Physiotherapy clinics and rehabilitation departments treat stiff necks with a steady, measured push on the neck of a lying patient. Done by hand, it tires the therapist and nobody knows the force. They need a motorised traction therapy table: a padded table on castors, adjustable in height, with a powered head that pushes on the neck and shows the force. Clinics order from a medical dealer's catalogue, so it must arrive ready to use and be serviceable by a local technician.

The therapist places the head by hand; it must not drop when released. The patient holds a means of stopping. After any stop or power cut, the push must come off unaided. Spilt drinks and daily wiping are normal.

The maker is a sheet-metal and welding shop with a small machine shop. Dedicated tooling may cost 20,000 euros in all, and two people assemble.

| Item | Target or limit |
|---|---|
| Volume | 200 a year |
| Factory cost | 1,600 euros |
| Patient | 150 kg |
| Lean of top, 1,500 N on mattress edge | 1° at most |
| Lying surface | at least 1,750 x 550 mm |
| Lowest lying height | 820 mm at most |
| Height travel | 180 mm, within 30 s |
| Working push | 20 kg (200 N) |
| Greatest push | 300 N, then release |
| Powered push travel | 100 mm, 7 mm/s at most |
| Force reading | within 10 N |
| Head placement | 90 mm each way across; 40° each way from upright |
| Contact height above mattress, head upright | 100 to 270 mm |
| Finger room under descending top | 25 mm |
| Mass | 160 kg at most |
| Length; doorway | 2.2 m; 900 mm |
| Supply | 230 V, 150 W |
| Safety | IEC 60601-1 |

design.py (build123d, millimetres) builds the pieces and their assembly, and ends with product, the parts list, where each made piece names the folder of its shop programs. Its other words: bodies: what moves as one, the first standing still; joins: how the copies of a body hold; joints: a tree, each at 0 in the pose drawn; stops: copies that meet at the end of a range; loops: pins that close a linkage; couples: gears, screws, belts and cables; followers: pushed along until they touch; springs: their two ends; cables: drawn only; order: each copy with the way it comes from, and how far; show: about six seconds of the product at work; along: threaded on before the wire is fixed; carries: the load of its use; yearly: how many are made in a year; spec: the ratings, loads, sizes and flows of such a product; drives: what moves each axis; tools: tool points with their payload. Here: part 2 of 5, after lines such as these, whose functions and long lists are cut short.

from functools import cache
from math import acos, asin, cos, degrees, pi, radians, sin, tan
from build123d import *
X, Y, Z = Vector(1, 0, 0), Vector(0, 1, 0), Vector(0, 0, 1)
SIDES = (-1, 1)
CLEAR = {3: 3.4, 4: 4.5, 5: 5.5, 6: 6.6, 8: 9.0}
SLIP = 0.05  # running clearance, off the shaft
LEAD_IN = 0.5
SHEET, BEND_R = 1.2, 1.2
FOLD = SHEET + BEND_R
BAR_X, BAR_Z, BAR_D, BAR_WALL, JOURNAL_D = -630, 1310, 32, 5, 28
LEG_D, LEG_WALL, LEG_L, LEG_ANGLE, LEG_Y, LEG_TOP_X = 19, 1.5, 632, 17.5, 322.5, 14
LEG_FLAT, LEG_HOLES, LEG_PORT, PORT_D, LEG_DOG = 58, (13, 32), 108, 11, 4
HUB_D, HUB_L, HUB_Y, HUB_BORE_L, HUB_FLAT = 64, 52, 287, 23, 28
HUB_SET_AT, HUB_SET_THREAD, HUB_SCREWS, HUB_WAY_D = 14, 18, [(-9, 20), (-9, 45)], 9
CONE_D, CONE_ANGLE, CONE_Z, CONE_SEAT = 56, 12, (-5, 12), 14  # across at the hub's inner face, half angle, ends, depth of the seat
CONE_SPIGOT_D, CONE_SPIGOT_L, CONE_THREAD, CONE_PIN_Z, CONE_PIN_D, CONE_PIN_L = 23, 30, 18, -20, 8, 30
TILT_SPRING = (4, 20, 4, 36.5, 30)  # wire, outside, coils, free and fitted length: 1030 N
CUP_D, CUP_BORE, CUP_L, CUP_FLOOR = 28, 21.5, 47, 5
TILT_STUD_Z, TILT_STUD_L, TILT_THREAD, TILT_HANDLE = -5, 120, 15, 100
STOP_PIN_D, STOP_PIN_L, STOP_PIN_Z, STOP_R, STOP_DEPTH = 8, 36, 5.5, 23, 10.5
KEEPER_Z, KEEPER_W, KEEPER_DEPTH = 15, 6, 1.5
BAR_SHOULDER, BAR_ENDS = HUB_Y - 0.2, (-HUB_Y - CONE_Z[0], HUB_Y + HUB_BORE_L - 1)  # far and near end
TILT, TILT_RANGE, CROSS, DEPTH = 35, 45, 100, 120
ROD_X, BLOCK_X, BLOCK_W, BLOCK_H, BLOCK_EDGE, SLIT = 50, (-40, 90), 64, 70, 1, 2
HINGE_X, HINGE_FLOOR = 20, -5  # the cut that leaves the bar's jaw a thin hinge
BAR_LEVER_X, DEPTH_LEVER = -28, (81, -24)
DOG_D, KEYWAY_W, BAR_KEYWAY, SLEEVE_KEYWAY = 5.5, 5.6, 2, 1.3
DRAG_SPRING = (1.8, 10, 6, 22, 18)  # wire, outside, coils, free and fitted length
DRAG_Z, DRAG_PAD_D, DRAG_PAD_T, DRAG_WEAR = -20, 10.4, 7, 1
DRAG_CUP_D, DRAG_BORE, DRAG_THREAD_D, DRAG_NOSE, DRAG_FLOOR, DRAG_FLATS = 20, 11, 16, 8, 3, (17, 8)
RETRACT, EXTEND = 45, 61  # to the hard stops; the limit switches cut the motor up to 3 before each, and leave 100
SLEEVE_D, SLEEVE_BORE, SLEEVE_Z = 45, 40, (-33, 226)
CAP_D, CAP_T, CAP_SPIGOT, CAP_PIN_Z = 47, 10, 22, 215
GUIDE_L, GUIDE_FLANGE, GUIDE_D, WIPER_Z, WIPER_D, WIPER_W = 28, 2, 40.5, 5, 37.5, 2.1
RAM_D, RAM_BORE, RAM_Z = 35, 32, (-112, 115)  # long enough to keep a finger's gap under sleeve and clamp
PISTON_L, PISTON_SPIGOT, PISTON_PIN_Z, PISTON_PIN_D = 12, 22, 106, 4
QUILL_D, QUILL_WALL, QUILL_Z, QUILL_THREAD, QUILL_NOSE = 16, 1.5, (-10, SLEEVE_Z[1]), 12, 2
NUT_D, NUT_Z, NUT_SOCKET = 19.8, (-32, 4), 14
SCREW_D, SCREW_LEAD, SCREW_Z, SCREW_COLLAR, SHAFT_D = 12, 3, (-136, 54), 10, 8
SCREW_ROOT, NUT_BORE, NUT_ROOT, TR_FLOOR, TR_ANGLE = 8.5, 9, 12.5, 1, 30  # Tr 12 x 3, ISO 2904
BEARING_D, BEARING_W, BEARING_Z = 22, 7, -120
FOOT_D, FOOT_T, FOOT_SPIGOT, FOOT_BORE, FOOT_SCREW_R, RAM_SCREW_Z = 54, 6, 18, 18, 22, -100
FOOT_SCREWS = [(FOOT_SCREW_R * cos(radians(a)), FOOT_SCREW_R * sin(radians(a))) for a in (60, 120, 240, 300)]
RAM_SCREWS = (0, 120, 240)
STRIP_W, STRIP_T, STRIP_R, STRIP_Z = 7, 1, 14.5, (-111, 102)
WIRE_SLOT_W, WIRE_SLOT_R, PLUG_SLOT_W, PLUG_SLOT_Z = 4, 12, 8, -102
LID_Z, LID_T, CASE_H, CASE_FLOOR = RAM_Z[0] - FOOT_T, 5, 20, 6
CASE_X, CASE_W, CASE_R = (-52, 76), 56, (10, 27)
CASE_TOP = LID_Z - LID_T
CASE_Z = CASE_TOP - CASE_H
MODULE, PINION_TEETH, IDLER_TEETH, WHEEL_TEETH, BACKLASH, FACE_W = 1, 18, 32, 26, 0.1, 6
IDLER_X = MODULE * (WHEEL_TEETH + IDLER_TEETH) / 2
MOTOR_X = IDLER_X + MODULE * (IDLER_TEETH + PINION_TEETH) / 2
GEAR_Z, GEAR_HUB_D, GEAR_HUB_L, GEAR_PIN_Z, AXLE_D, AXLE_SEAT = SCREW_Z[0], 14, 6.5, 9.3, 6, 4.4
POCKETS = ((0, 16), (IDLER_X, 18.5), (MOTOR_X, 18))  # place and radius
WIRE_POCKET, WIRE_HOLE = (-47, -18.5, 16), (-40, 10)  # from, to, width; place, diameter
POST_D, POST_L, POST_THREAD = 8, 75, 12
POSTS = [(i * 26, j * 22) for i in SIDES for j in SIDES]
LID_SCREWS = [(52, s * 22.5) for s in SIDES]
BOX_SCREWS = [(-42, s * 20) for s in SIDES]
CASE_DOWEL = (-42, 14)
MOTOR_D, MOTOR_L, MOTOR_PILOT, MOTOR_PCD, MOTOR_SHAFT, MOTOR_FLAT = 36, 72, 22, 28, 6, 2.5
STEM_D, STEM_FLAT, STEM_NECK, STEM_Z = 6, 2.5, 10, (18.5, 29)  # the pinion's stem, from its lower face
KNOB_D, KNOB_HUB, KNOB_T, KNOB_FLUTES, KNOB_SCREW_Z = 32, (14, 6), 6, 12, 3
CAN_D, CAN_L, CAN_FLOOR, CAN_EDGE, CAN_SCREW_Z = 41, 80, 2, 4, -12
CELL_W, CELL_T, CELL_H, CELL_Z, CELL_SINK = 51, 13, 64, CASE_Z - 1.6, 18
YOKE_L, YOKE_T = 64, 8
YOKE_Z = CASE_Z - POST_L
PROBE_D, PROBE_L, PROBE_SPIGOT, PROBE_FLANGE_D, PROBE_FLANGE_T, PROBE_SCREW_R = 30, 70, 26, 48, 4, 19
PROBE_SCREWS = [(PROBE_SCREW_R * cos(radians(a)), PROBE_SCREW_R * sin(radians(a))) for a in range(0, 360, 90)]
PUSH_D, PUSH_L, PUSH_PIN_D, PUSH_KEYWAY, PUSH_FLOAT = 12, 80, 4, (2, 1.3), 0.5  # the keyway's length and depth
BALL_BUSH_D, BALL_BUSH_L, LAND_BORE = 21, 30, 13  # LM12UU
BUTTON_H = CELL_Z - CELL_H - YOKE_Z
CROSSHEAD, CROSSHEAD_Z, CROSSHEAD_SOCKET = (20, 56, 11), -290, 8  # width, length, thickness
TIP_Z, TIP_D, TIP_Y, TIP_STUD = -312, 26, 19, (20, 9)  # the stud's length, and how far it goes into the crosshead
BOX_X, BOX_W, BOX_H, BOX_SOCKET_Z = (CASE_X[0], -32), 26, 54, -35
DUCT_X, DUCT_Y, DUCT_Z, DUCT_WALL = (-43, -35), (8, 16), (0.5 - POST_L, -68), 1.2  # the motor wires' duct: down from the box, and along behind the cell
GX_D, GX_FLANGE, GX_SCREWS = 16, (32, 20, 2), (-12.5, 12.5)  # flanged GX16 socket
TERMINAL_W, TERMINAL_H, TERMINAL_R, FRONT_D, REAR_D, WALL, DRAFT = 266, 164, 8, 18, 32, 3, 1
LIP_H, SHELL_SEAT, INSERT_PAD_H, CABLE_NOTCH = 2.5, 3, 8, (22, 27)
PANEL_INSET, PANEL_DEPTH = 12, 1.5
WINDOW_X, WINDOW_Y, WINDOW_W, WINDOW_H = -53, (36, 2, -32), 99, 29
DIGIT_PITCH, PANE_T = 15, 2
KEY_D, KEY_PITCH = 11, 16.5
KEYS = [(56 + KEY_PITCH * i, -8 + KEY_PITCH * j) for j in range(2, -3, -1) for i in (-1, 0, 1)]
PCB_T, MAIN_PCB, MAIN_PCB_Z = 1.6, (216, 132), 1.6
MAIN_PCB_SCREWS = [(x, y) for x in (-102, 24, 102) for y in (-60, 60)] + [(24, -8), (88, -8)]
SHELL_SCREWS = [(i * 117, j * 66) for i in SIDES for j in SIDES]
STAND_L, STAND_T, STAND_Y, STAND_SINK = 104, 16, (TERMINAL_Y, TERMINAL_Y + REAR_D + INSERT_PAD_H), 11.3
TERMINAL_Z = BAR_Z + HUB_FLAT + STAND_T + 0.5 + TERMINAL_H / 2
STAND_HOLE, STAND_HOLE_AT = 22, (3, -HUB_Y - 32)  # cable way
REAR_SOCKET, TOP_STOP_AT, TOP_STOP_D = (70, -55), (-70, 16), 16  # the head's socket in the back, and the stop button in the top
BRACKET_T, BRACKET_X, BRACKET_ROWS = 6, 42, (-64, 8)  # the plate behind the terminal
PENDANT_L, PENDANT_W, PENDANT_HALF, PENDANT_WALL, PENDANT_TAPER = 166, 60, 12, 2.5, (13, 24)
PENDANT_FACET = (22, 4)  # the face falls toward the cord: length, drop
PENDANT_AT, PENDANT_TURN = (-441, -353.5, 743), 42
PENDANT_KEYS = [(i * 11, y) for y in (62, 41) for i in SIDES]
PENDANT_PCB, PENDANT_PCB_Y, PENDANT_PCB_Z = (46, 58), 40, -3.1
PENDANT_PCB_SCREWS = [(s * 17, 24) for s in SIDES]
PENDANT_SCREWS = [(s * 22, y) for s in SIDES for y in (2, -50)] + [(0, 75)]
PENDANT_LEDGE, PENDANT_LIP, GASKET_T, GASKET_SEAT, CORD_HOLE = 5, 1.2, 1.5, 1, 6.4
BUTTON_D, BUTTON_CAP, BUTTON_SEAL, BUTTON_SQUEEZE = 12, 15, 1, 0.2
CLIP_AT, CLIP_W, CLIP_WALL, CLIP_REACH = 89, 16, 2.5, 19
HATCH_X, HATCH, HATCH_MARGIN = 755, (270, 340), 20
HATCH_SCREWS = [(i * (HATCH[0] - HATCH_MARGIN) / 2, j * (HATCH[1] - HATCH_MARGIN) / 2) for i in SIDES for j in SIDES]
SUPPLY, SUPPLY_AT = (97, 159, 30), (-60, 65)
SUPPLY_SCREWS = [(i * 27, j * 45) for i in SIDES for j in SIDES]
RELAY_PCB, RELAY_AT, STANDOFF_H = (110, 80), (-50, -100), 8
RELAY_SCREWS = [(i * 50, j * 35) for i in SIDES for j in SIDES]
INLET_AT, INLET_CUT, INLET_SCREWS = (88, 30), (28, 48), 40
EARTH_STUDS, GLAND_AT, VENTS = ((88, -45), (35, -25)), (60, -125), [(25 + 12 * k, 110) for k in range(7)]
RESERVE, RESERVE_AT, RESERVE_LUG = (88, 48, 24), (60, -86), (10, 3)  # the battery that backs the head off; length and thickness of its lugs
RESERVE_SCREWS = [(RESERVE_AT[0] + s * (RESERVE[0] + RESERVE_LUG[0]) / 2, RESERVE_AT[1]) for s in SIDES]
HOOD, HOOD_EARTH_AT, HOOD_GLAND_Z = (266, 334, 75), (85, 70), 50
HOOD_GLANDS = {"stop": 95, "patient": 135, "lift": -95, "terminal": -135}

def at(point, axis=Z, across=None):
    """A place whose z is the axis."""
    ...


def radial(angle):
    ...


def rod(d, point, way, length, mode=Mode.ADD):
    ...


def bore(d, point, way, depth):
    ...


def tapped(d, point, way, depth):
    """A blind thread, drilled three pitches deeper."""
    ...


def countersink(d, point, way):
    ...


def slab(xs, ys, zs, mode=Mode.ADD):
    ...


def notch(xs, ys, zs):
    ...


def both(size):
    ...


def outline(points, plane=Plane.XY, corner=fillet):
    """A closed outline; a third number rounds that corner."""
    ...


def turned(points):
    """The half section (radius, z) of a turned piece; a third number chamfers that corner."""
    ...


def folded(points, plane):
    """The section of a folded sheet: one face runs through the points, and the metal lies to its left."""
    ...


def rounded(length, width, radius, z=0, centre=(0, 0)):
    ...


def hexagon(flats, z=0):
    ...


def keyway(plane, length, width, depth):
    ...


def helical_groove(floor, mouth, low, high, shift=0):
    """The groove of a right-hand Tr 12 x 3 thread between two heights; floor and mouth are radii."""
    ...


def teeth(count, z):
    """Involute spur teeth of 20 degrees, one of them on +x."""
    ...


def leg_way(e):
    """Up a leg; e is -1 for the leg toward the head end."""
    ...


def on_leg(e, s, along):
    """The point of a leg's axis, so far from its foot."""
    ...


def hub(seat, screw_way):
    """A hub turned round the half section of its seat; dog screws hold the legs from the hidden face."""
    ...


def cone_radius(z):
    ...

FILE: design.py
def make_far_hub():
    with BuildPart() as part:
        hub([(0, CONE_SEAT), (cone_radius(CONE_SEAT), CONE_SEAT), (cone_radius(0), 0, LEAD_IN)], Z)
        bore(CLEAR[8], (0, 0, 0), Z, HUB_L)
    return part.part


def make_brake_cone():  # pinned into the crossbar's far end
    back, nose = CONE_Z
    spigot = (CONE_SPIGOT_D - SLIP) / 2
    with BuildPart() as cone:
        revolve(turned([(0, back - CONE_SPIGOT_L), (spigot, back - CONE_SPIGOT_L, 1), (spigot, back), (cone_radius(back + 3), back, LEAD_IN), (cone_radius(back + 3), back + 3),
                        (cone_radius(nose), nose, 1), (0, nose)]), Axis.Z)
        tapped(8, (0, 0, nose), -Z, CONE_THREAD)
        countersink(8 + 2 * LEAD_IN, (0, 0, nose), -Z)
        bore(CONE_PIN_D, (0, -BAR_D / 2, CONE_PIN_Z), Y, BAR_D)
    return cone.part


def make_spring_cup():  # takes the lever's pull past the spring and its nut to the hub
    floor = CUP_L - CUP_FLOOR
    with BuildPart() as cup:
        revolve(turned([(CUP_BORE / 2, 0, LEAD_IN), (CUP_D / 2, 0, LEAD_IN), (CUP_D / 2, CUP_L, 1.5), (CLEAR[8] / 2, CUP_L), (CLEAR[8] / 2, floor), (CUP_BORE / 2, floor)]), Axis.Z)
    return cup.part


def coil_spring(wire, outer, coils, free, fitted):
    revolve(turned([(outer / 2 - wire, 0), (outer / 2, 0), (outer / 2, fitted), (outer / 2 - wire, fitted)]), Axis.Z)


def make_tilt_spring():
    with BuildPart() as spring:
        coil_spring(*TILT_SPRING)
    return spring.part


KEEPER_GROOVE = [HUB_Y + KEEPER_Z + z for z in both(KEEPER_W)]


def make_crossbar():  # z along the bar to its near end, y up the head's rod
    outer, journal, inner = (BAR_D - SLIP) / 2, (JOURNAL_D - SLIP) / 2, BAR_D / 2 - BAR_WALL
    (far, near), (first, last), floor = BAR_ENDS, KEEPER_GROOVE, JOURNAL_D / 2 - KEEPER_DEPTH
    socket = far + CONE_SPIGOT_L + 1
    with BuildPart() as bar:
        revolve(turned([(inner, near), (journal, near, LEAD_IN), (journal, last), (floor, last), (floor, first), (journal, first), (journal, BAR_SHOULDER), (outer, BAR_SHOULDER, LEAD_IN),
                        (outer, far, LEAD_IN), (CONE_SPIGOT_D / 2, far, LEAD_IN), (CONE_SPIGOT_D / 2, socket), (inner, socket + 1)]), Axis.Z)
        keyway(Plane((0, BAR_KEYWAY - BAR_D / 2, 0), x_dir=Z, z_dir=-Y), 2 * CROSS, KEYWAY_W, BAR_KEYWAY)
        bore(STOP_PIN_D, (0, -BAR_D / 2, HUB_Y + STOP_PIN_Z), Y, BAR_D)
        bore(CONE_PIN_D, (0, -BAR_D / 2, -HUB_Y - CONE_PIN_Z), Y, BAR_D)
    return bar.part


def make_clamp_block():
    top, side = BLOCK_H / 2, BLOCK_W / 2
    with BuildPart() as block:
        slab(BLOCK_X, both(BLOCK_W), both(BLOCK_H))
        chamfer(block.edges().filter_by(Plane.XZ), BLOCK_EDGE)
        bore(BAR_D, (0, -side, 0), Y, BLOCK_W)
        bore(SLEEVE_D, (ROD_X, 0, -top), Z, BLOCK_H)
        for s in SIDES:
            countersink(BAR_D + 2 * LEAD_IN, (0, s * side, 0), -s * Y)
        countersink(SLEEVE_D + 2 * LEAD_IN, (ROD_X, 0, top), -Z)
        notch((BLOCK_X[0], 0), both(BLOCK_W), both(SLIT))
        notch((ROD_X, BLOCK_X[1]), both(SLIT), both(BLOCK_H))
        notch((HINGE_X - SLIT / 2, HINGE_X + SLIT / 2), both(BLOCK_W), (HINGE_FLOOR, top))
        bore(CLEAR[8], (BAR_LEVER_X, 0, 0), Z, top)
        bore(8, (BAR_LEVER_X, 0, 0), -Z, top)
        bore(CLEAR[8], (DEPTH_LEVER[0], 0, DEPTH_LEVER[1]), Y, side)
        bore(8, (DEPTH_LEVER[0], 0, DEPTH_LEVER[1]), -Y, side)
        bore(8, (0, 0, 0), -Z, top)
        bore(8, (ROD_X, 0, 0), Y, side)
        bore(6, (ROD_X, 0, 0), -Y, side)
        bore(DRAG_THREAD_D, (ROD_X, 0, DRAG_Z), Y, side)
    return block.part


# The drag pad and its cup; z runs out from the sleeve's axis
DRAG_FACE = (SLEEVE_D - SLIP) / 2
DRAG_SEATS = (DRAG_FACE + DRAG_PAD_T, DRAG_FACE + DRAG_PAD_T + DRAG_SPRING[4])
DRAG_CUP_Z, DRAG_RELIEF = (BLOCK_W / 2 - DRAG_NOSE, DRAG_SEATS[1] + DRAG_FLOOR), (14.6, 2)


def make_drag_pad():  # its saddle spans the sleeve's keyway
    with BuildPart() as pad:
        rod(DRAG_PAD_D, (0, 0, DRAG_SEATS[0]), -Z, DRAG_PAD_T + 2)
        bore(2 * DRAG_FACE, (-DRAG_PAD_D, 0, 0), X, 2 * DRAG_PAD_D)
    return pad.part


def make_drag_spring():
    with BuildPart() as spring:
        coil_spring(*DRAG_SPRING)
    return spring.part


def make_drag_cup():  # M16 x 1; screwed home on its shoulder, so that nothing is set
    (nose, top), shoulder, neck = DRAG_CUP_Z, BLOCK_W / 2, DRAG_RELIEF[0] / 2
    with BuildPart() as cup:
        revolve(turned([(DRAG_BORE / 2, nose, 0.3), (DRAG_THREAD_D / 2, nose, 0.7), (DRAG_THREAD_D / 2, shoulder - DRAG_RELIEF[1]), (neck, shoulder - DRAG_RELIEF[1]), (neck, shoulder),
                        (DRAG_CUP_D / 2, shoulder), (DRAG_CUP_D / 2, top, 1), (0, top), (0, DRAG_SEATS[1]), (DRAG_BORE / 2, DRAG_SEATS[1])]), Axis.Z)
        for s in SIDES:
            notch(both(DRAG_CUP_D), (s * DRAG_FLATS[0] / 2, s * DRAG_CUP_D), (top - DRAG_FLATS[1], top))
    return cup.part


def make_clamp_lever():  # bought, M8 x 50
    with BuildPart() as lever:
        revolve(turned([(0, -50), (4, -50, 0.6), (4, 0), (7.5, 0), (7.5, 12), (9, 12), (9, 21, 1.5), (0, 21)]), Axis.Z)
        extrude(outline([(0, -6), (78, -4.5, 4), (78, 4.5, 4), (0, 6)], Plane.XY.offset(12)), 8, dir=Z)
    return lever.part


def make_tilt_lever():  # bought, with an M8 female thread
    with BuildPart() as lever:
        revolve(turned([(4, TILT_THREAD), (4, 0), (9, 0, 0.5), (9, 19, 2), (0, 19), (0, TILT_THREAD)]), Axis.Z)
        rod(8, (6, 0, 10), X, 18)
        rod(14, (24, 0, 10), X, TILT_HANDLE - 24)
        fillet(lever.edges().sort_by(Axis.X)[-1], 3)
    return lever.part


# ---------------------------------------------------------------- force head; z along the rod, x toward the motor

SLEEVE_SEAT = SLEEVE_Z[0] + GUIDE_L - GUIDE_FLANGE + 1


def make_sleeve():
    outer = (SLEEVE_D - SLIP) / 2
    with BuildPart() as sleeve:
        revolve(turned([(GUIDE_D / 2, SLEEVE_Z[0], 0.3), (outer, SLEEVE_Z[0], LEAD_IN), (outer, SLEEVE_Z[1], LEAD_IN), (SLEEVE_BORE / 2, SLEEVE_Z[1], LEAD_IN),
                        (SLEEVE_BORE / 2, SLEEVE_SEAT + 1), (GUIDE_D / 2, SLEEVE_SEAT)]), Axis.Z)
        keyway(Plane((0, SLEEVE_D / 2 - SLEEVE_KEYWAY, DEPTH / 2), x_dir=Z, z_dir=Y), DEPTH, KEYWAY_W, SLEEVE_KEYWAY)
        bore(5, (0, -SLEEVE_D / 2, CAP_PIN_Z), Y, SLEEVE_D)
    return sleeve.part


def make_sleeve_cap():  # wider than the clamp's bore, so the head cannot fall through
    top, spigot = SLEEVE_Z[1], SLEEVE_BORE / 2 - 0.1
    with BuildPart() as cap:
        revolve(turned([(0, top), (QUILL_D / 2, top), (QUILL_D / 2, top - CAP_SPIGOT, LEAD_IN), (spigot, top - CAP_SPIGOT, 1), (spigot, top),
                        (CAP_D / 2, top, LEAD_IN), (CAP_D / 2, top + CAP_T, 1.5), (0, top + CAP_T)]), Axis.Z)
        bore(5, (0, -SLEEVE_D / 2, CAP_PIN_Z), Y, SLEEVE_D)
    return cap.part


def make_guide_bush():  # bonded, since a press fit would swell the thin sleeve
    inner, seat, flange = RAM_D / 2, (GUIDE_D - SLIP) / 2, SLEEVE_D / 2 - 0.2
    with BuildPart() as bush:
        revolve(turned([(inner, 0, LEAD_IN), (flange, 0, 0.3), (flange, GUIDE_FLANGE), (seat, GUIDE_FLANGE), (seat, GUIDE_L, LEAD_IN), (inner, GUIDE_L, LEAD_IN),
                        (inner, WIPER_Z + WIPER_W), (WIPER_D / 2, WIPER_Z + WIPER_W), (WIPER_D / 2, WIPER_Z), (inner, WIPER_Z)]), Axis.Z)
    return bush.part


def make_ram():
    outer = (RAM_D - SLIP) / 2
    with BuildPart() as ram:
        revolve(turned([(RAM_BORE / 2, RAM_Z[0], 0.3), (outer, RAM_Z[0], LEAD_IN), (outer, RAM_Z[1], LEAD_IN), (RAM_BORE / 2, RAM_Z[1], 0.3)]), Axis.Z)
        for angle in RAM_SCREWS:
            bore(CLEAR[4], (0, 0, RAM_SCREW_Z), radial(angle), RAM_D)
        bore(PISTON_PIN_D, (-RAM_D, 0, PISTON_PIN_Z), X, 2 * RAM_D)
    return ram.part


def make_piston():  # guides the ram in the sleeve and on the quill
    top, spigot, inner, outer = RAM_Z[1], RAM_BORE / 2 - 0.1, QUILL_D / 2 + 0.1, SLEEVE_BORE / 2 - 0.1
    with BuildPart() as piston:
        revolve(turned([(inner, top - PISTON_SPIGOT, LEAD_IN), (spigot, top - PISTON_SPIGOT, LEAD_IN), (spigot, top), (outer, top, LEAD_IN),
                        (outer, top + PISTON_L, 1), (inner, top + PISTON_L, LEAD_IN)]), Axis.Z)
        notch((-RAM_D, -STRIP_R), both(RAM_D), (top - PISTON_SPIGOT, STRIP_Z[1] + 0.2))
        bore(PISTON_PIN_D, (-RAM_D, 0, PISTON_PIN_Z), X, 2 * RAM_D)
    return piston.part


QUILL_SLOT = (PISTON_PIN_Z + (RETRACT - EXTEND) / 2, RETRACT + EXTEND, PISTON_PIN_D + 0.2)  # middle, length, width
QUILL_RELIEF = (14.6, 2.5)


def make_quill():  # carries the nut; its two slots keep the ram from turning
    outer, inner, neck = (QUILL_D - SLIP) / 2, QUILL_D / 2 - QUILL_WALL, QUILL_RELIEF[0] / 2
    nose, end = QUILL_Z[0] + QUILL_NOSE, QUILL_Z[0] + QUILL_THREAD
    with BuildPart() as quill:
        revolve(turned([(inner, QUILL_Z[0]), (neck, QUILL_Z[0]), (neck, nose), (outer, nose + 0.7), (outer, end), (neck, end), (neck, end + QUILL_RELIEF[1]),
                        (outer, end + QUILL_RELIEF[1]), (outer, QUILL_Z[1], LEAD_IN), (inner, QUILL_Z[1])]), Axis.Z)
        keyway(Plane((-QUILL_D, 0, QUILL_SLOT[0]), x_dir=Z, z_dir=X), *QUILL_SLOT[1:], 2 * QUILL_D)
        bore(5, (0, -QUILL_D, CAP_PIN_Z), Y, 2 * QUILL_D)
    return quill.part


def make_drive_nut():  # Tr 12 x 3, M16 x 1 for the quill; its ramps trip the limit switches
    low, high, outer, floor = *NUT_Z, NUT_D / 2, NUT_Z[1] - NUT_SOCKET
    with BuildPart() as nut:
        revolve(turned([(NUT_BORE / 2, low, 2), (outer - 1.2, low), (outer, low + 2), (outer, high - 2), (outer - 1.2, high), (QUILL_D / 2, high),
                        (QUILL_D / 2, floor + QUILL_NOSE), (QUILL_D / 2 - 0.5, floor + QUILL_NOSE), (QUILL_D / 2 - 0.5, floor), (NUT_BORE / 2, floor)]), Axis.Z)
        helical_groove(NUT_ROOT / 2, NUT_BORE / 2 - 0.3, low - SCREW_LEAD, floor + 2 * SCREW_LEAD, -SCREW_LEAD / 2)
    return nut.part


SCREW_SHOULDER = BEARING_Z + 2 * BEARING_W
SCREW_RELIEF, JOURNAL_FIT = (8.4, 6), SHAFT_D + 0.005  # k5


def make_lead_screw():  # Tr 12 x 3, with a ground journal for two 608 bearings
    journal, outer, collar = JOURNAL_FIT / 2, SCREW_D / 2, SCREW_SHOULDER + SCREW_COLLAR
    with BuildPart() as screw:
        revolve(turned([(0, SCREW_Z[0]), (journal, SCREW_Z[0], LEAD_IN), (journal, SCREW_SHOULDER), (outer, SCREW_SHOULDER), (outer, collar),
                        (SCREW_RELIEF[0] / 2, collar), (SCREW_RELIEF[0] / 2, collar + SCREW_RELIEF[1]), (outer, collar + SCREW_RELIEF[1]),
                        (outer, SCREW_Z[1], 2), (0, SCREW_Z[1])]), Axis.Z)
        helical_groove(SCREW_ROOT / 2, outer + 0.3, collar + SCREW_LEAD, SCREW_Z[1] + SCREW_LEAD)
        bore(3, (0, -SHAFT_D, GEAR_Z + GEAR_PIN_Z), Y, 2 * SHAFT_D)
    return screw.part


def make_ram_foot():  # seats two 608 bearings; below the plug's slot its flat traps the switch strip against the ram's wall
    spigot, top = RAM_BORE / 2 - 0.1, RAM_Z[0] + FOOT_SPIGOT
    with BuildPart() as foot:
        revolve(turned([(BEARING_D / 2, LID_Z, LEAD_IN), (FOOT_D / 2, LID_Z, 0.3), (FOOT_D / 2, RAM_Z[0], 1), (spigot, RAM_Z[0]), (spigot, top, LEAD_IN),
                        (FOOT_BORE / 2, top, LEAD_IN), (FOOT_BORE / 2, SCREW_SHOULDER), (BEARING_D / 2, SCREW_SHOULDER)]), Axis.Z)
        for x, y in FOOT_SCREWS:
            bore(CLEAR[4], (x, y, LID_Z), Z, FOOT_T)
        for angle in RAM_SCREWS:
            bore(4, (0, 0, RAM_SCREW_Z), radial(angle), RAM_D)
        notch((-RAM_D, -STRIP_R), both(RAM_D), (STRIP_Z[0] - 0.2, top))
        bore(WIRE_SLOT_W, (-WIRE_SLOT_R - WIRE_SLOT_W / 2, 0, LID_Z), Z, FOOT_T + FOOT_SPIGOT)
        notch((-spigot, -WIRE_SLOT_R - WIRE_SLOT_W / 2), both(WIRE_SLOT_W), (RAM_Z[0], top))
        notch((-spigot, 0), both(PLUG_SLOT_W), (PLUG_SLOT_Z, top))
    return foot.part


def case_outline(z):
    half = [(x, -CASE_W / 2, radius) for x, radius in zip(CASE_X, CASE_R)]
    return outline(half + [(x, -y, radius) for x, y, radius in half[::-1]], Plane.XY.offset(z))


LID_SLOT = (-WIRE_SLOT_R - 2.5, -22.5, 5, 3.5)  # from, to, width, depth: the switch lead crosses the gears in this groove, under the ram's foot


def make_gear_lid():
    with BuildPart() as lid:
        extrude(case_outline(LID_Z), -LID_T)
        bore(FOOT_BORE, (0, 0, LID_Z), -Z, LID_T)
        bore(BEARING_D, (0, 0, LID_Z), -Z, LID_Z - BEARING_Z)
        keyway(Plane((sum(LID_SLOT[:2]) / 2, 0, LID_Z - LID_SLOT[3])), LID_SLOT[0] - LID_SLOT[1], *LID_SLOT[2:])
        bore(LID_SLOT[2], (LID_SLOT[1], 0, LID_Z), -Z, LID_T)
        for x, y in FOOT_SCREWS + POSTS + LID_SCREWS:
            bore(CLEAR[4], (x, y, LID_Z), -Z, LID_T)
        bore(AXLE_D, (IDLER_X, 0, LID_Z), -Z, LID_T)
        bore(STEM_NECK + 1, (MOTOR_X, 0, LID_Z), -Z, LID_T)
        bore(4, (*CASE_DOWEL, LID_Z), -Z, LID_T)
    return lid.part


def gear_pocket():
    with BuildSketch(Plane.XY.offset(CASE_TOP)) as pocket:
        for x, radius in POCKETS:
            with Locations((x, 0)):
                Circle(radius)
    return pocket.sketch


def wire_pocket():
    """The switch lead's room, walled off from the gears."""
    return rounded(WIRE_POCKET[1] - WIRE_POCKET[0], WIRE_POCKET[2], 5, CASE_TOP, (sum(WIRE_POCKET[:2]) / 2, 0))


def make_gear_case():
    floor = CASE_Z + CASE_FLOOR
    with BuildPart() as case:
        extrude(case_outline(CASE_Z), CASE_H)
        for pocket in (gear_pocket(), wire_pocket()):
            extrude(pocket, CASE_FLOOR - CASE_H, mode=Mode.SUBTRACT)
        bore(CLEAR[8], (0, 0, CASE_Z), Z, CASE_FLOOR)
        countersink(CELL_SINK, (0, 0, floor), -Z)
        bore(AXLE_D, (IDLER_X, 0, floor), -Z, AXLE_SEAT)
        bore(AXLE_D - 0.2, (IDLER_X, 0, floor), -Z, AXLE_SEAT + 0.6)
        bore(MOTOR_PILOT, (MOTOR_X, 0, CASE_Z), Z, CASE_FLOOR)
        bore(WIRE_HOLE[1], (WIRE_HOLE[0], 0, CASE_Z), Z, CASE_FLOOR)
        bore(4, (*CASE_DOWEL, CASE_TOP), -Z, 8)
        for s in SIDES:
            bore(CLEAR[3], (MOTOR_X, s * MOTOR_PCD / 2, CASE_Z), Z, CASE_FLOOR)
        for x, y in POSTS:
            bore(CLEAR[4], (x, y, CASE_Z), Z, CASE_H)
        for x, y in FOOT_SCREWS + LID_SCREWS:
            tapped(4, (x, y, CASE_TOP), -Z, 11)
        for x, y in BOX_SCREWS:
            tapped(4, (x, y, CASE_Z), Z, 9)
    return case.part


def make_output_gear():  # pinned to the screw; its nose bears on the bearing's inner ring
    hub_top, nose = FACE_W + GEAR_HUB_L, BEARING_Z - GEAR_Z
    with BuildPart() as gear:
        extrude(teeth(WHEEL_TEETH, 0), FACE_W)
        revolve(turned([(0, FACE_W), (GEAR_HUB_D / 2, FACE_W), (GEAR_HUB_D / 2, hub_top, 0.3), (5.75, hub_top), (5.75, nose, 0.3), (0, nose)]), Axis.Z)
        bore(SHAFT_D, (0, 0, 0), Z, nose)
        countersink(SHAFT_D + 0.6, (0, 0, nose), -Z)
        bore(3, (0, -GEAR_HUB_D, GEAR_PIN_Z), Y, 2 * GEAR_HUB_D)
    return gear.part


IDLER_BOSS = (CASE_Z + CASE_FLOOR + 0.1 - GEAR_Z, CASE_TOP - 0.1 - GEAR_Z)


def make_idler_gear():  # runs greased on a dowel, which the case's floor and the ram's foot keep in
    with BuildPart() as gear:
        extrude(teeth(IDLER_TEETH, 0), FACE_W)
        rod(12, (0, 0, IDLER_BOSS[0]), Z, IDLER_BOSS[1] - IDLER_BOSS[0])
        bore(AXLE_D + SLIP, (0, 0, IDLER_BOSS[0]), Z, CASE_H)
        countersink(AXLE_D + 0.6, (0, 0, IDLER_BOSS[1]), -Z)
    return gear.part


PINION_BORE_L = FACE_W + GEAR_HUB_L + 1


def make_pinion():  # a set screw bears on the motor shaft's flat; the stem carries the hand wheel
    hub_top, (shoulder, top) = FACE_W + GEAR_HUB_L, STEM_Z
    with BuildPart() as gear:
        extrude(teeth(PINION_TEETH, 0), FACE_W)
        revolve(turned([(0, FACE_W), (GEAR_HUB_D / 2, FACE_W), (GEAR_HUB_D / 2, hub_top, 0.3), (STEM_NECK / 2, hub_top), (STEM_NECK / 2, shoulder, 0.3),
                        ((STEM_D - SLIP) / 2, shoulder), ((STEM_D - SLIP) / 2, top, LEAD_IN), (0, top)]), Axis.Z)
        notch((STEM_FLAT, STEM_D), both(STEM_D), (shoulder + 1, top))
        bore(MOTOR_SHAFT, (0, 0, 0), Z, PINION_BORE_L)
        countersink(MOTOR_SHAFT + 0.6, (0, 0, 0), Z)
        bore(3, (0, 0, GEAR_PIN_Z), X, GEAR_HUB_D)
    return gear.part


def make_hand_wheel():  # bought; winds the rod for service with the head lead unplugged, 2 mm a turn
    hub_d, hub_l = KNOB_HUB
    with BuildPart() as wheel:
        revolve(turned([(0, 0), (hub_d / 2, 0), (hub_d / 2, hub_l), (KNOB_D / 2, hub_l, 1), (KNOB_D / 2, hub_l + KNOB_T, 1), (0, hub_l + KNOB_T)]), Axis.Z)
        for k in range(KNOB_FLUTES):
            bore(6, radial(360 * k / KNOB_FLUTES) * (KNOB_D / 2 + 2.2) + Z * hub_l, Z, KNOB_T)
        bore(STEM_D, (0, 0, 0), Z, STEM_Z[1] - STEM_Z[0] + 0.3)
        bore(3, (0, 0, KNOB_SCREW_Z), X, hub_d)
    return wheel.part


def make_gear_motor():  # bought; front face at z = 0
    with BuildPart() as motor:
        rod(MOTOR_D, (0, 0, 0), -Z, MOTOR_L)
        rod(MOTOR_PILOT - SLIP, (0, 0, 0), Z, 2)
        bore(MOTOR_SHAFT + 0.02, (0, 0, 2), -Z, 22)
        for s in SIDES:
            bore(3, (0, s * MOTOR_PCD / 2, 0), -Z, 6)
            slab((s * 12, s * 12.5), both(3), (-MOTOR_L - 4, -MOTOR_L))
    return motor.part


def make_motor_shaft():
    with BuildPart() as shaft:
        rod(MOTOR_SHAFT - 0.02, (0, 0, -20), Z, 39)
        notch((MOTOR_FLAT, MOTOR_SHAFT), both(MOTOR_SHAFT), (6, 19))
    return shaft.part


CAN_PORT = (4, -MOTOR_L - 2, 180 - degrees(asin(sum(DUCT_Y) / CAN_D)))  # diameter, height and angle of the wires' hole, which opens into the duct


def make_motor_can():
    inner, outer = MOTOR_D / 2 + 0.1, CAN_D / 2
    with BuildPart() as can:
        revolve(turned([(0, CAN_FLOOR - CAN_L), (inner, CAN_FLOOR - CAN_L), (inner, 0, LEAD_IN), (outer, 0, LEAD_IN), (outer, -CAN_L), (0, -CAN_L)]), Axis.Z)
        fillet(can.edges().group_by(Axis.Z)[0], CAN_EDGE)
        bore(3, (0, 0, CAN_SCREW_Z), Y, CAN_D)
        bore(CAN_PORT[0], (0, 0, CAN_PORT[1]), radial(CAN_PORT[2]), CAN_D)
    return can.part


def make_load_cell():  # bought; M8 at both ends
    arm = 12
    with BuildPart() as cell:
        slab(both(CELL_W), both(CELL_T), (-CELL_H, 0))
        for s, z in ((1, -arm - 4), (-1, arm - CELL_H)):
            notch((s * CELL_W / 2, s * (10 - CELL_W / 2)), both(CELL_T), (z, z + 4))
        for s in SIDES:
            bore(20, (0, s * CELL_T / 2, -CELL_H / 2), -s * Y, 1.5)
        rod(7, (-CELL_W / 2, 0, -CELL_H / 2), -X, 4)
        bore(8, (0, 0, 0), -Z, arm)
        bore(8, (0, 0, -CELL_H), Z, arm)
    return cell.part


def make_post():
    with BuildPart() as post:
        revolve(turned([(0, 0), (POST_D / 2, 0, LEAD_IN), (POST_D / 2, -POST_L, LEAD_IN), (0, -POST_L)]), Axis.Z)
        tapped(4, (0, 0, 0), -Z, POST_THREAD)
        tapped(4, (0, 0, -POST_L), Z, POST_THREAD)
    return post.part


def yoke_outline():
    return rounded(YOKE_L, CASE_W, 6)


def make_yoke():
    with BuildPart() as yoke:
        extrude(yoke_outline(), -YOKE_T)
        bore(PROBE_SPIGOT, (0, 0, 0), -Z, YOKE_T)
        for x, y in POSTS:
            bore(CLEAR[4], (x, y, 0), -Z, YOKE_T)
        for x, y in PROBE_SCREWS:
            bore(4, (x, y, 0), -Z, YOKE_T)
    return yoke.part


# The push rod floats in two ball bushes 40 apart and only touches the load cell's domed button, so nothing has to line up with the cell.
# 100 N across the tips and 300 N on one of them put 340 N on the lower bush, and about 5 N of friction pass the cell.
def make_guide_housing():  # z = 0 on the yoke's top
    spigot, seat, flange = (PROBE_SPIGOT - SLIP) / 2, (BALL_BUSH_D + SLIP) / 2, -YOKE_T - PROBE_FLANGE_T
    with BuildPart() as housing:
        revolve(turned([(seat, 0, LEAD_IN), (spigot, 0, LEAD_IN), (spigot, -YOKE_T), (PROBE_FLANGE_D / 2, -YOKE_T, 0.3), (PROBE_FLANGE_D / 2, flange, LEAD_IN), (PROBE_D / 2, flange),
                        (PROBE_D / 2, -PROBE_L, 1), (seat, -PROBE_L, LEAD_IN), (seat, BALL_BUSH_L - PROBE_L), (LAND_BORE / 2, BALL_BUSH_L - PROBE_L),
                        (LAND_BORE / 2, -BALL_BUSH_L), (seat, -BALL_BUSH_L)]), Axis.Z)
        for x, y in PROBE_SCREWS:
            bore(CLEAR[4], (x, y, flange), Z, PROBE_FLANGE_T)
        bore(6, (0, 0, -PROBE_L / 2), Y, PROBE_D)
    return housing.part


PUSH_PIN_Z = CROSSHEAD_Z - CROSSHEAD_SOCKET / 2
PUSH_KEYWAY_Z = PUSH_FLOAT - PROBE_L / 2 - PUSH_KEYWAY[0] / 2


def make_push_rod():  # a dog screw in its keyway keeps it from turning and from falling out; z = 0 on the load button
    length, depth = PUSH_KEYWAY
    with BuildPart() as push:
        revolve(turned([(0, 0), (PUSH_D / 2, 0, LEAD_IN), (PUSH_D / 2, -PUSH_L, LEAD_IN), (0, -PUSH_L)]), Axis.Z)
        keyway(Plane((0, PUSH_D / 2 - depth, PUSH_KEYWAY_Z), x_dir=Z, z_dir=Y), length, LEG_DOG + 0.1, depth)
        bore(PUSH_PIN_D, (-PUSH_D, 0, PUSH_PIN_Z - YOKE_Z), X, 2 * PUSH_D)
    return push.part


def make_load_button():  # bought, M8
    with BuildPart() as button:
        rod(8, (0, 0, 0), Z, 10)
        extrude(hexagon(13), 3 - BUTTON_H)
        revolve(outline([(0, 3 - BUTTON_H), (6, 3 - BUTTON_H), (6, 1.2 - BUTTON_H), (1.5, -BUTTON_H, 8), (0, -BUTTON_H)], Plane.XZ), Axis.Z)
    return button.part


def crosshead_outline():
    with BuildSketch() as sketch:
        SlotOverall(CROSSHEAD[1], CROSSHEAD[0], rotation=90)
    return sketch.sketch


def make_applicator():  # the crosshead for the tips, 24 behind their crowns and 21 clear of a neck of 110 across; z = 0 on its top
    thickness = CROSSHEAD[2]
    with BuildPart() as head:
        extrude(crosshead_outline(), -thickness)
        chamfer(head.edges().filter_by(Plane.XY), 1)
        bore(PUSH_D, (0, 0, 0), -Z, CROSSHEAD_SOCKET)
        countersink(PUSH_D + 2 * LEAD_IN, (0, 0, 0), -Z)
        bore(PUSH_PIN_D, (-CROSSHEAD[0], 0, PUSH_PIN_Z - CROSSHEAD_Z), X, 2 * CROSSHEAD[0])
        for s in SIDES:
            bore(6, (0, s * TIP_Y, 0), -Z, thickness)
    return head.part


TIP_SEAT = CROSSHEAD_Z - CROSSHEAD[2]


def make_rubber_tip():  # bought ball knob, M6
    with BuildPart() as tip:
        with Locations((0, 0, TIP_SEAT - TIP_Z)):
            Sphere(TIP_D / 2)
        notch(both(TIP_D), both(TIP_D), (-TIP_D, 0))
        bore(6, (0, 0, 0), Z, 14)
    return tip.part


def duct(inset, mode=Mode.ADD):
    """The duct from the junction box's floor to the motor's can, or the room inset within it; past the yoke it deepens to cover the can's hole."""
    (left, right), (low, high), past, deep = DUCT_X, DUCT_Z, YOKE_L / 2 + 0.5, CAN_PORT[1] - CAN_PORT[0] / 2 - DUCT_WALL
    top, end = 2 * bool(inset) - BOX_H, MOTOR_X - 10
    side = [(left + inset, top), (left + inset, low + inset, 4 - inset), (past + inset, low + inset), (past + inset, deep + inset), (end, deep + inset), (end, high - inset),
            (right - inset, high - inset, 1 + inset), (right - inset, top)]
    extrude(outline(side, Plane.XZ.offset(-DUCT_Y[0] - inset)), DUCT_Y[1] - DUCT_Y[0] - 2 * inset, dir=Y, mode=mode)

def make_junction_box():  # the leads of cell, motor and switches are drawn out through the socket's hole, and soldered to it there
    middle, depth = sum(BOX_X) / 2, BOX_X[1] - BOX_X[0]
    with BuildPart() as box:
        extrude(rounded(depth, BOX_W, 3, 0, (middle, 0)), -BOX_H)
        extrude(rounded(depth - 4, 2 * BOX_SCREWS[1][1] + 10, 4, 0, (middle, 0)), -3)
        extrude(rounded(depth - 6, BOX_W - 4, 1.2, 0, (middle + 1, 0)), 2 - BOX_H, mode=Mode.SUBTRACT)
        for z in GX_SCREWS:
            rod(7, (BOX_X[0] + 2, 0, BOX_SOCKET_Z + z), X, 6)
            bore(2.3, (BOX_X[0], 0, BOX_SOCKET_Z + z), X, 8)
        bore(GX_D + 0.4, (BOX_X[0], 0, BOX_SOCKET_Z), X, 5)
        bore(5, (BOX_X[1], 0, CELL_Z - CELL_H / 2 - CASE_Z), -X, 3)
        slab(DUCT_X, DUCT_Y, (-BOX_H, 8 - BOX_H))
        duct(0)
        duct(DUCT_WALL, Mode.SUBTRACT)
        notch((DUCT_X[0] + DUCT_WALL, DUCT_X[1] - DUCT_WALL), (DUCT_Y[0], DUCT_Y[1] - DUCT_WALL), (2 - BOX_H, 8 - BOX_H - DUCT_WALL))
        bore(CAN_D + 0.4, (MOTOR_X, 0, 0), -Z, CAN_L)
        for x, y in BOX_SCREWS:
            bore(CLEAR[4], (x, y, 0), -Z, 3)
    return box.part


def make_head_socket():  # bought, M16 x 1
    with BuildPart() as socket:
        with BuildSketch():
            SlotOverall(*GX_FLANGE[:2])
        extrude(amount=GX_FLANGE[2])
        rod(GX_D, (0, 0, -7), Z, 16)
        for x in GX_SCREWS:
            bore(3.2, (x, 0, 0), Z, GX_FLANGE[2])
    return socket.part


def make_head_plug():  # bought
    with BuildPart() as plug:
        revolve(turned([(8, 3), (9.3, 3, 0.4), (9.3, 13, 0.4), (7.5, 13), (7.5, 24, 1), (4.8, 24), (4.3, 52), (3.1, 52), (3.1, 14), (0, 14), (0, 9), (8, 9)]), Axis.Z)
    return plug.part


def make_switch_strip():  # circuit board; x along the rod
    with BuildPart() as board:
        slab(STRIP_Z, both(STRIP_W), (0, STRIP_T))
    return board.part


LIMIT_H, PLUNGER_PRESS, PLUNGER_TRAVEL = 4.2, 0.8, 1.2


def make_limit_switch():  # bought
    with BuildPart() as switch:
        slab(both(8.5), both(4), (0, LIMIT_H))
        bore(2.04, (0, 0, LIMIT_H), -Z, 2.4 + PLUNGER_TRAVEL)
    return switch.part


def make_limit_plunger():
    top = STRIP_R - NUT_D / 2 + PLUNGER_PRESS
    with BuildPart() as plunger:
        revolve(outline([(0, 1.8), (1, 1.8), (1, top, 0.9), (0, top)], Plane.XZ), Axis.Z)
    return plunger.part


# ---------------------------------------------------------------- terminal

FRONT_IN = FRONT_D - PANEL_DEPTH - WALL
PCB_TOP = MAIN_PCB_Z + PCB_T
PANE = (WINDOW_W + 7, WINDOW_Y[0] - WINDOW_Y[2] + WINDOW_H + 7)


def terminal_outline(inset):
    return rounded(TERMINAL_W - 2 * inset, TERMINAL_H - 2 * inset, TERMINAL_R - inset)


def terminal_block(inset, depth, edge, mode=Mode.ADD):
    """A drafted block that rises from the seam, or the room inset within it."""
    with BuildPart() as block:
        extrude(terminal_outline(inset), depth - inset, taper=DRAFT)
        fillet(block.edges().group_by(Axis.Z)[-1], edge)
    add(block.part, mode=mode)


def drafted(d, point, length, mode=Mode.ADD, draft=DRAFT):
    """A drafted boss or hole that widens up z from the point."""
    with Locations(point):
        Cone(d / 2, d / 2 + length * tan(radians(draft)), length, align=(Align.CENTER, Align.CENTER, Align.MIN), mode=mode)


def round_roots(z, radius):
    """Rounds the bosses where they stand on the wall at z."""
    fillet([e for e in edges().filter_by(GeomType.CIRCLE) if e.is_closed and abs(e.arc_center.Z - z) < 1e-6 and e.radius > 2], radius)


def panel(inset, z):
    return rounded(TERMINAL_W - 2 * inset, TERMINAL_H - 2 * inset, 3 + PANEL_INSET - inset, z)


def round_step(inset, z):
    """Rounds the inside corner at the foot of the panel's step."""
    foot = panel(inset, z).wire()
    fillet([e for e in edges() if foot.distance_to(e @ 0.5) < 1e-4], 0.8)


def front_skin():
    """The outside of the terminal's front, with its sunk panel."""
    terminal_block(0, FRONT_D, 4)
    extrude(panel(PANEL_INSET, FRONT_D), -PANEL_DEPTH, mode=Mode.SUBTRACT)
    round_step(PANEL_INSET, FRONT_D - PANEL_DEPTH)


def make_terminal_front():
    with BuildPart() as front:
        front_skin()
        terminal_block(WALL, FRONT_D, 1.5, Mode.SUBTRACT)
        extrude(panel(PANEL_INSET - WALL, FRONT_IN), WALL)
        round_step(PANEL_INSET - WALL, FRONT_D - WALL)
        extrude(terminal_outline(WALL / 2 - 0.1), LIP_H + 0.3, mode=Mode.SUBTRACT)  # rebate for the rear's lip
        for screws, d, pilot, z in ((MAIN_PCB_SCREWS, 6, 2.4, PCB_TOP), (SHELL_SCREWS, 8, 3.45, 0)):  # bosses
            for x, y in screws:
                drafted(d, (x, y, z), FRONT_IN - z)
                drafted(pilot, (x, y, z), FRONT_IN - z, Mode.SUBTRACT, -0.6)
        round_roots(FRONT_IN, 0.8)
        for y in WINDOW_Y:
            extrude(rounded(WINDOW_W, WINDOW_H, 1.5, FRONT_IN, (WINDOW_X, y)), WALL, mode=Mode.SUBTRACT)
        for x, y in KEYS:
            bore(KEY_D + 0.8, (x, y, FRONT_IN), Z, WALL)
    return front.part


# The rear shell
TERMINAL_INSERTS = [(s * BRACKET_X, y) for y in BRACKET_ROWS for s in SIDES]
SCREW_WELL_D = 9.5
REAR_SOCKET_SCREWS = [(REAR_SOCKET[0], REAR_SOCKET[1] + y) for y in GX_SCREWS]
TOP_STOP_SEAT = Vector(TOP_STOP_AT[0], TERMINAL_H / 2 - TOP_STOP_AT[1] * tan(radians(DRAFT)), TOP_STOP_AT[1])
TOP_STOP_WAY = Vector(0, cos(radians(DRAFT)), sin(radians(DRAFT)))


def rear_skin():
    """The outside of the terminal's rear, with the wells for its screws and the pads for its inserts."""
    terminal_block(0, REAR_D, 3)
    for x, y in SHELL_SCREWS:
        drafted(SCREW_WELL_D, (x, y, SHELL_SEAT), REAR_D - SHELL_SEAT, Mode.SUBTRACT)
    for x, y in TERMINAL_INSERTS:
        drafted(12, (x, y, REAR_D), INSERT_PAD_H, draft=-DRAFT)
        bore(6, (x, y, REAR_D + INSERT_PAD_H), -Z, INSERT_PAD_H + 1)
    round_roots(REAR_D, 1)


def moulded_rear():
    floor, (width, depth) = REAR_D - WALL, CABLE_NOTCH
    with BuildPart() as rear:
        rear_skin()
        extrude(terminal_outline(WALL / 2 + 0.1), -LIP_H)
        extrude(terminal_outline(WALL), -LIP_H, mode=Mode.SUBTRACT)
        terminal_block(WALL, REAR_D, 1.5, Mode.SUBTRACT)
        for x, y in SHELL_SCREWS:
            drafted(SCREW_WELL_D + 4, (x, y, 0), floor)
            drafted(SCREW_WELL_D, (x, y, SHELL_SEAT), REAR_D - SHELL_SEAT, Mode.SUBTRACT)
            bore(CLEAR[4], (x, y, 0), Z, SHELL_SEAT)
        for x, y in REAR_SOCKET_SCREWS:
            drafted(6, (x, y, floor - 6), 6)
            drafted(2.4, (x, y, floor - 6), 6 + WALL, Mode.SUBTRACT, -0.6)
        round_roots(floor, 1)
        bore(GX_D + 0.4, (*REAR_SOCKET, floor), Z, WALL)
        mouth = outline([(-width / 2 - 1, -LIP_H), (width / 2 + 1, -LIP_H), (width / 2, depth, 3), (-width / 2, depth, 3)], Plane.XZ.offset(TERMINAL_H / 2))
        extrude(mouth, WALL + 1, dir=Y, mode=Mode.SUBTRACT)
        for k in range(-3, 4):
            keyway(Plane((10 * k, 45, floor), x_dir=Y, z_dir=Z), 30, 2.5, WALL)
    return rear.part


def make_terminal_rear():
    with BuildPart() as rear:
        add(moulded_rear())
        bore(TOP_STOP_D + 0.2, TOP_STOP_SEAT + TOP_STOP_WAY, -TOP_STOP_WAY, WALL + 2)
    return rear.part


def make_terminal_stop():  # bought, for a 16 mm hole
    r = TOP_STOP_D / 2
    with BuildPart() as button:
        revolve(outline([(0, -28), (r - 0.5, -28), (r - 0.5, -12), (r, -12), (r, 0), (11, 0), (11, 4), (7, 4), (7, 10), (15, 10), (15, 20, 7), (0, 20)], Plane.XZ), Axis.Z)
    return button.part


def make_pane():
    with BuildPart() as pane:
        extrude(rounded(*PANE, 2), PANE_T)
    return pane.part


def circuit_board(size, screws):
    extrude(rounded(*size, 2), PCB_T)
    for x, y in screws:
        bore(3.2, (x, y, 0), Z, PCB_T)


def make_terminal_board():
    with BuildPart() as board:
        circuit_board(MAIN_PCB, MAIN_PCB_SCREWS)
    return board.part


def make_led_digit():  # bought, 0.56 inch
    with BuildPart() as digit:
        slab(both(12.6), both(19), (0, 8))
        with BuildSketch(Plane.XY.offset(8)):
            with Locations((0, -7), (0, 0), (0, 7)):
                Rectangle(5.6, 1.5)
            with GridLocations(7.6, 7, 2, 2):
                Rectangle(1.5, 5.6)
        extrude(amount=-0.6, mode=Mode.SUBTRACT)
    return digit.part


def make_status_lamp():  # bought
    with BuildPart() as lamp:
        slab(both(9), both(6), (0, 7.5))
    return lamp.part


def make_terminal_key():  # bought: 12 mm tact switch with a round cap
    with BuildPart() as key:
        slab(both(12), both(12), (0, 4))
        revolve(outline([(0, 4), (3, 4), (3, 7), (KEY_D / 2, 7), (KEY_D / 2, 16, 2), (0, 16)], Plane.XZ), Axis.Z)
    return key.part


STAND_SINKS = [(x, -HUB_Y - z) for x, z in HUB_SCREWS]
STAND_THREADS = [(s * BRACKET_X, STAND_Y[1], STAND_T / 2) for s in SIDES]
BRACKET_FOOT = BAR_Z + HUB_FLAT - TERMINAL_Z
BRACKET_HOLES = TERMINAL_INSERTS + [(x, BRACKET_FOOT + z) for x, _, z in STAND_THREADS]


def stand_outline():
    return rounded(STAND_L, STAND_Y[1] - STAND_Y[0], 4, 0, (0, sum(STAND_Y) / 2))


def make_terminal_stand():
    with BuildPart() as stand:
        extrude(stand_outline(), STAND_T)
        bore(STAND_HOLE, (*STAND_HOLE_AT, 0), Z, STAND_T)
        for x, y in STAND_SINKS:
            bore(CLEAR[5], (x, y, 0), Z, STAND_T)
            countersink(STAND_SINK, (x, y, STAND_T), -Z)
        for place in STAND_THREADS:
            tapped(5, place, -Y, 11)
    return stand.part


def make_terminal_bracket():  # takes a push on the terminal to the stand
    x, low, high = STAND_L / 2, BRACKET_FOOT + 0.5, BRACKET_ROWS[1] + 10
    with BuildPart() as bracket:
        extrude(outline([(-x, low, 3), (x, low, 3), (x, high, 10), (-x, high, 10)]), BRACKET_T, dir=Z)
        for x, y in BRACKET_HOLES:
            bore(CLEAR[5], (x, y, 0), Z, BRACKET_T)
    return bracket.part


# ---------------------------------------------------------------- pendant

PENDANT = at(PENDANT_AT, -Y, X) * Rot(0, 0, PENDANT_TURN)
CLIP = at(on_leg(1, -1, CLIP_AT), leg_way(1), Y.cross(leg_way(1)))
CLIP_SCREW = (PENDANT.inverse() * CLIP * Pos(-CLIP_REACH, 0, 0)).position
PENDANT_SCREW_SEAT = GASKET_SEAT + PENDANT_WALL
CLIP_BACK = -PENDANT_AT[1] - PENDANT_HALF - LEG_Y


def pendant_outline(inset, z=0):
    x, y, (cut_x, cut_y) = PENDANT_W / 2 - inset, PENDANT_L / 2 - inset, PENDANT_TAPER
    right = [(x - cut_x + inset / 2, -y, 8 - inset), (x, cut_y - y - inset / 2, 30 - inset), (x, y, 9 - inset)]
    return outline(right + [(-u, v, r) for u, v, r in right[::-1]], Plane.XY.offset(z))


def pendant_block(way, inset, drop):
    """Half of the pendant's body, or the room inset within it; its face falls by drop toward the cord."""
    end, top, run = PENDANT_L / 2, PENDANT_HALF - inset, PENDANT_FACET[0]
    with BuildPart() as block:
        extrude(pendant_outline(inset), top, dir=way * Z)
        if drop:
            side = [(-end, 0), (end, 0), (end, way * top), (run - end, way * top, 20 - inset), (-end, way * (top - drop))]
            extrude(outline(side, Plane.YZ), PENDANT_W, both=True, mode=Mode.INTERSECT)
        if not inset:
            face = [f for f in block.faces() if way * f.normal_at().Z > 0.9]
            fillet([e for f in face for e in f.edges() if sum(e in g.edges() for g in face) == 1], 4)
    return block.part


def pendant_half(way, drop=0):
    add(pendant_block(way, 0, drop))
    add(pendant_block(way, PENDANT_WALL, drop), mode=Mode.SUBTRACT)
    extrude(pendant_outline(PENDANT_WALL) - pendant_outline(PENDANT_LEDGE), PENDANT_LEDGE, dir=way * Z)
    bore(CORD_HOLE, (0, -PENDANT_L / 2, 0), Y, PENDANT_LEDGE)


def make_pendant_front():
    inside = PENDANT_HALF - PENDANT_WALL
    with BuildPart() as front:
        pendant_half(1, PENDANT_FACET[1])
        for x, y in PENDANT_KEYS:
            bore(BUTTON_D + 0.3, (x, y, inside), Z, PENDANT_WALL)
        for x, y in PENDANT_SCREWS:  # bosses
            rod(7, (x, y, 0), Z, inside)
            bore(2.3, (x, y, 0), Z, inside)
        for x, y in PENDANT_PCB_SCREWS:
            rod(7, (x, y, PENDANT_PCB_Z + PCB_T), Z, inside - PENDANT_PCB_Z - PCB_T)
            bore(2.3, (x, y, PENDANT_PCB_Z + PCB_T), Z, inside)
    return front.part


def make_pendant_rear():
    with BuildPart() as rear:
        pendant_half(-1)
        for x, y in PENDANT_SCREWS:
            rod(10, (x, y, 0), -Z, PENDANT_HALF - 1)
            bore(CLEAR[3], (x, y, 0), -Z, PENDANT_SCREW_SEAT)
            bore(6.5, (x, y, -PENDANT_SCREW_SEAT), -Z, PENDANT_HALF)
        extrude(pendant_outline(PENDANT_LIP), GASKET_SEAT, dir=-Z, mode=Mode.SUBTRACT)
        for s in SIDES:
            slab((s * 18, s * 22), (64, 68), (1 - PENDANT_HALF, PENDANT_PCB_Z))
        bore(CLEAR[3], (CLIP_SCREW.X, CLIP_SCREW.Y, -PENDANT_HALF), Z, PENDANT_WALL)
    return rear.part


def make_pendant_gasket():  # closed-cell foam; it rings each screw, and its ends butt on the cord guard
    rim, room = pendant_outline(PENDANT_LIP + 0.2), pendant_outline(PENDANT_LEDGE)
    with BuildPart() as gasket:
        with BuildSketch():
            add(rim)
            add(room, mode=Mode.SUBTRACT)
            with Locations(*PENDANT_SCREWS):
                Circle(5)
                Circle(CLEAR[3] / 2, mode=Mode.SUBTRACT)
            with Locations((0, -PENDANT_L / 2)):
                Rectangle(CORD_HOLE, 3 * PENDANT_LEDGE, mode=Mode.SUBTRACT)
        extrude(amount=GASKET_T)
    return gasket.part


def make_pendant_clip():  # snaps on a leg and sits on the flare of its foot
    outer = LEG_D / 2 + CLIP_WALL
    with BuildPart() as clip:
        with BuildSketch():
            Circle(outer)
            Polygon((-CLIP_REACH - 6, -CLIP_BACK), (5, -CLIP_BACK), (5, 9 - CLIP_BACK), (-CLIP_REACH - 6, 9 - CLIP_BACK), align=None)
            Circle((LEG_D - 0.06) / 2, mode=Mode.SUBTRACT)
            Polygon((0, -7.7), (LEG_D, 1.5 * LEG_D - 7.7), (-LEG_D, 1.5 * LEG_D - 7.7), align=None, mode=Mode.SUBTRACT)
        extrude(amount=CLIP_W / 2, both=True)
        bore(2.3, (-CLIP_REACH, -CLIP_BACK, 0), Y, 9)
    return clip.part


def make_pendant_board():
    with BuildPart() as board:
        circuit_board(PENDANT_PCB, [(x, y - PENDANT_PCB_Y) for x, y in PENDANT_PCB_SCREWS])
    return board.part


def make_pendant_key():  # bought: sealed push button, M12 x 0.75; z = 0 on the pendant's face, and its pins stand in the board
    seat = BUTTON_SEAL - BUTTON_SQUEEZE
    with BuildPart() as key:
        extrude(rounded(BUTTON_CAP, BUTTON_CAP, 3, seat), 2)
        fillet(key.edges().group_by(Axis.Z)[-1], 1)
        rod(BUTTON_D, (0, 0, seat), -Z, 8 + seat)
        rod(BUTTON_D - 1.5, (0, 0, 0), -Z, PENDANT_HALF - PENDANT_PCB_Z - PCB_T)
    return key.part


def make_cord_guard():  # bought; the two halves squeeze its neck
    with BuildPart() as guard:
        revolve(turned([(2, -PENDANT_LEDGE - 3), (5.5, -PENDANT_LEDGE - 3), (5.5, -PENDANT_LEDGE), (3.5, -PENDANT_LEDGE), (3.5, 0), (5.5, 0), (3.2, 20), (2, 20)]), Axis.Z)
    return guard.part


# ---------------------------------------------------------------- electrics

def make_electrical_plate():
    with BuildPart() as plate:
        extrude(rounded(*HATCH, 5), -SHEET)
        holes = [(CLEAR[4], p) for p in HATCH_SCREWS] + [(CLEAR[3], (SUPPLY_AT[0] + x, SUPPLY_AT[1] + y)) for x, y in SUPPLY_SCREWS]
        holes += [(4.2, (RELAY_AT[0] + x, RELAY_AT[1] + y)) for x, y in RELAY_SCREWS] + [(4, p) for p in EARTH_STUDS] + [(12.2, GLAND_AT)]
        holes += [(CLEAR[3], (INLET_AT[0] + s * INLET_SCREWS / 2, INLET_AT[1])) for s in SIDES] + [(CLEAR[3], p) for p in RESERVE_SCREWS]
        for d, (x, y) in holes:
            bore(d, (x, y, 0), -Z, SHEET)
        extrude(rounded(*INLET_CUT, 2, 0, INLET_AT), -SHEET, mode=Mode.SUBTRACT)
        for x, y in VENTS:
            keyway(Plane((x, y, -SHEET), x_dir=Y, z_dir=Z), 50, 4, SHEET)
    return plate.part


def hood_section():
    x, height = HOOD[0] / 2, HOOD[2]
    return [(x, 0), (x, height), (-x, height), (-x, 0)]


def make_hood():  # seam-welded to the pan all round the hatch: what is spilt runs past the mains parts to the drains
    with BuildPart() as hood:
        extrude(folded(hood_section(), Plane.XZ), HOOD[1] / 2, both=True)
        bore(4, (*HOOD_EARTH_AT, HOOD[2]), -Z, SHEET)
        for y in HOOD_GLANDS.values():
            bore(12.2, (-HOOD[0] / 2, y, HOOD_GLAND_Z), X, SHEET)
    return hood.part


def make_hood_end():
    with BuildPart() as end:
        extrude(outline([(x, z, FOLD * (z > 0)) for x, z in hood_section()]), SHEET, dir=Z)
        extrude(folded(hood_section(), Plane.XY), SHEET, dir=Z, mode=Mode.SUBTRACT)
    return end.part


def make_power_supply():  # bought
    x, y, z = SUPPLY[0] / 2, SUPPLY[1] / 2, SUPPLY[2]
    with BuildPart() as supply:
        slab((-x, x), (-y, y), (0, z))
        notch((2 - x, x - 2), (-y, 16 - y), (8, z))
        slab((-35, 35), (2 - y, 14 - y), (8, 19))
        for k in range(-4, 5):
            keyway(Plane((9 * k, 10, z - 1.5), x_dir=Y, z_dir=Z), 100, 4, 1.5)
        for u, v in SUPPLY_SCREWS:
            bore(3, (u, v, 0), Z, 6)
    return supply.part


def make_reserve_battery():  # bought: 16 AAA cells in a case with two lugs
    (length, width, height), (lug, thickness) = RESERVE, RESERVE_LUG
    with BuildPart() as battery:
        extrude(rounded(length, width, 4), height)
        extrude(rounded(length + 2 * lug, 14, 3), thickness)
        for s in SIDES:
            bore(CLEAR[3], (s * (length + lug) / 2, 0, 0), Z, thickness)
    return battery.part


def make_relay_board():
    with BuildPart() as board:
        circuit_board(RELAY_PCB, RELAY_SCREWS)
    return board.part


def make_mains_inlet():  # bought; IEC 60320 C14, flange under z = 0
    with BuildPart() as inlet:
        extrude(rounded(INLET_SCREWS + 9, INLET_CUT[1] + 6, 4), -3)
        extrude(rounded(INLET_CUT[0] - 0.4, INLET_CUT[1] - 0.4, 2), 32)
        notch(both(24), (-20, -3.5), (-3, 14))
        extrude(outline([(-9, -3), (9, -3), (9, -7.5), (-9, -4.5)], Plane.XZ.offset(-22)), 11, dir=-Y)
        for s in SIDES:
            bore(CLEAR[3], (s * INLET_SCREWS / 2, 0, 0), -Z, 3)
        for k in (-1, 0, 1):
            slab((8 * k - 2.4, 8 * k + 2.4), (-12.4, -11.6), (32, 40))
    return inlet.part


def make_mains_connector():  # bought; IEC 60320 C13 with a latch
    with BuildPart() as connector:
        slab(both(24.06), both(16.56), (-3, 14))
        loft([rounded(30, 21, 3, -3), rounded(14, 14, 5, -32)])
        rod(11, (0, 0, -32), -Z, 12)
    return connector.part


def make_mains_plug():  # bought, on the end of the lead
    with BuildPart() as plug:
        revolve(outline([(0, -45), (5, -45), (6, -24), (18, -14, 6), (18, 8, 2), (0, 8)], Plane.XZ), Axis.Z)
        for angle in (90, 210, 330):
            with Locations(Rot(0, 0, angle)):
                slab((8, 9.5), both(6.3), (8, 26))
    return plug.part


def make_stop_button():  # bought, for a 22 mm hole
    with BuildPart() as button:
        revolve(outline([(0, -45), (11, -45), (11, 0), (15, 0), (15, 7), (9, 7), (9, 14), (20, 14), (20, 26, 9), (0, 26)], Plane.XZ), Axis.Z)
    return button.part
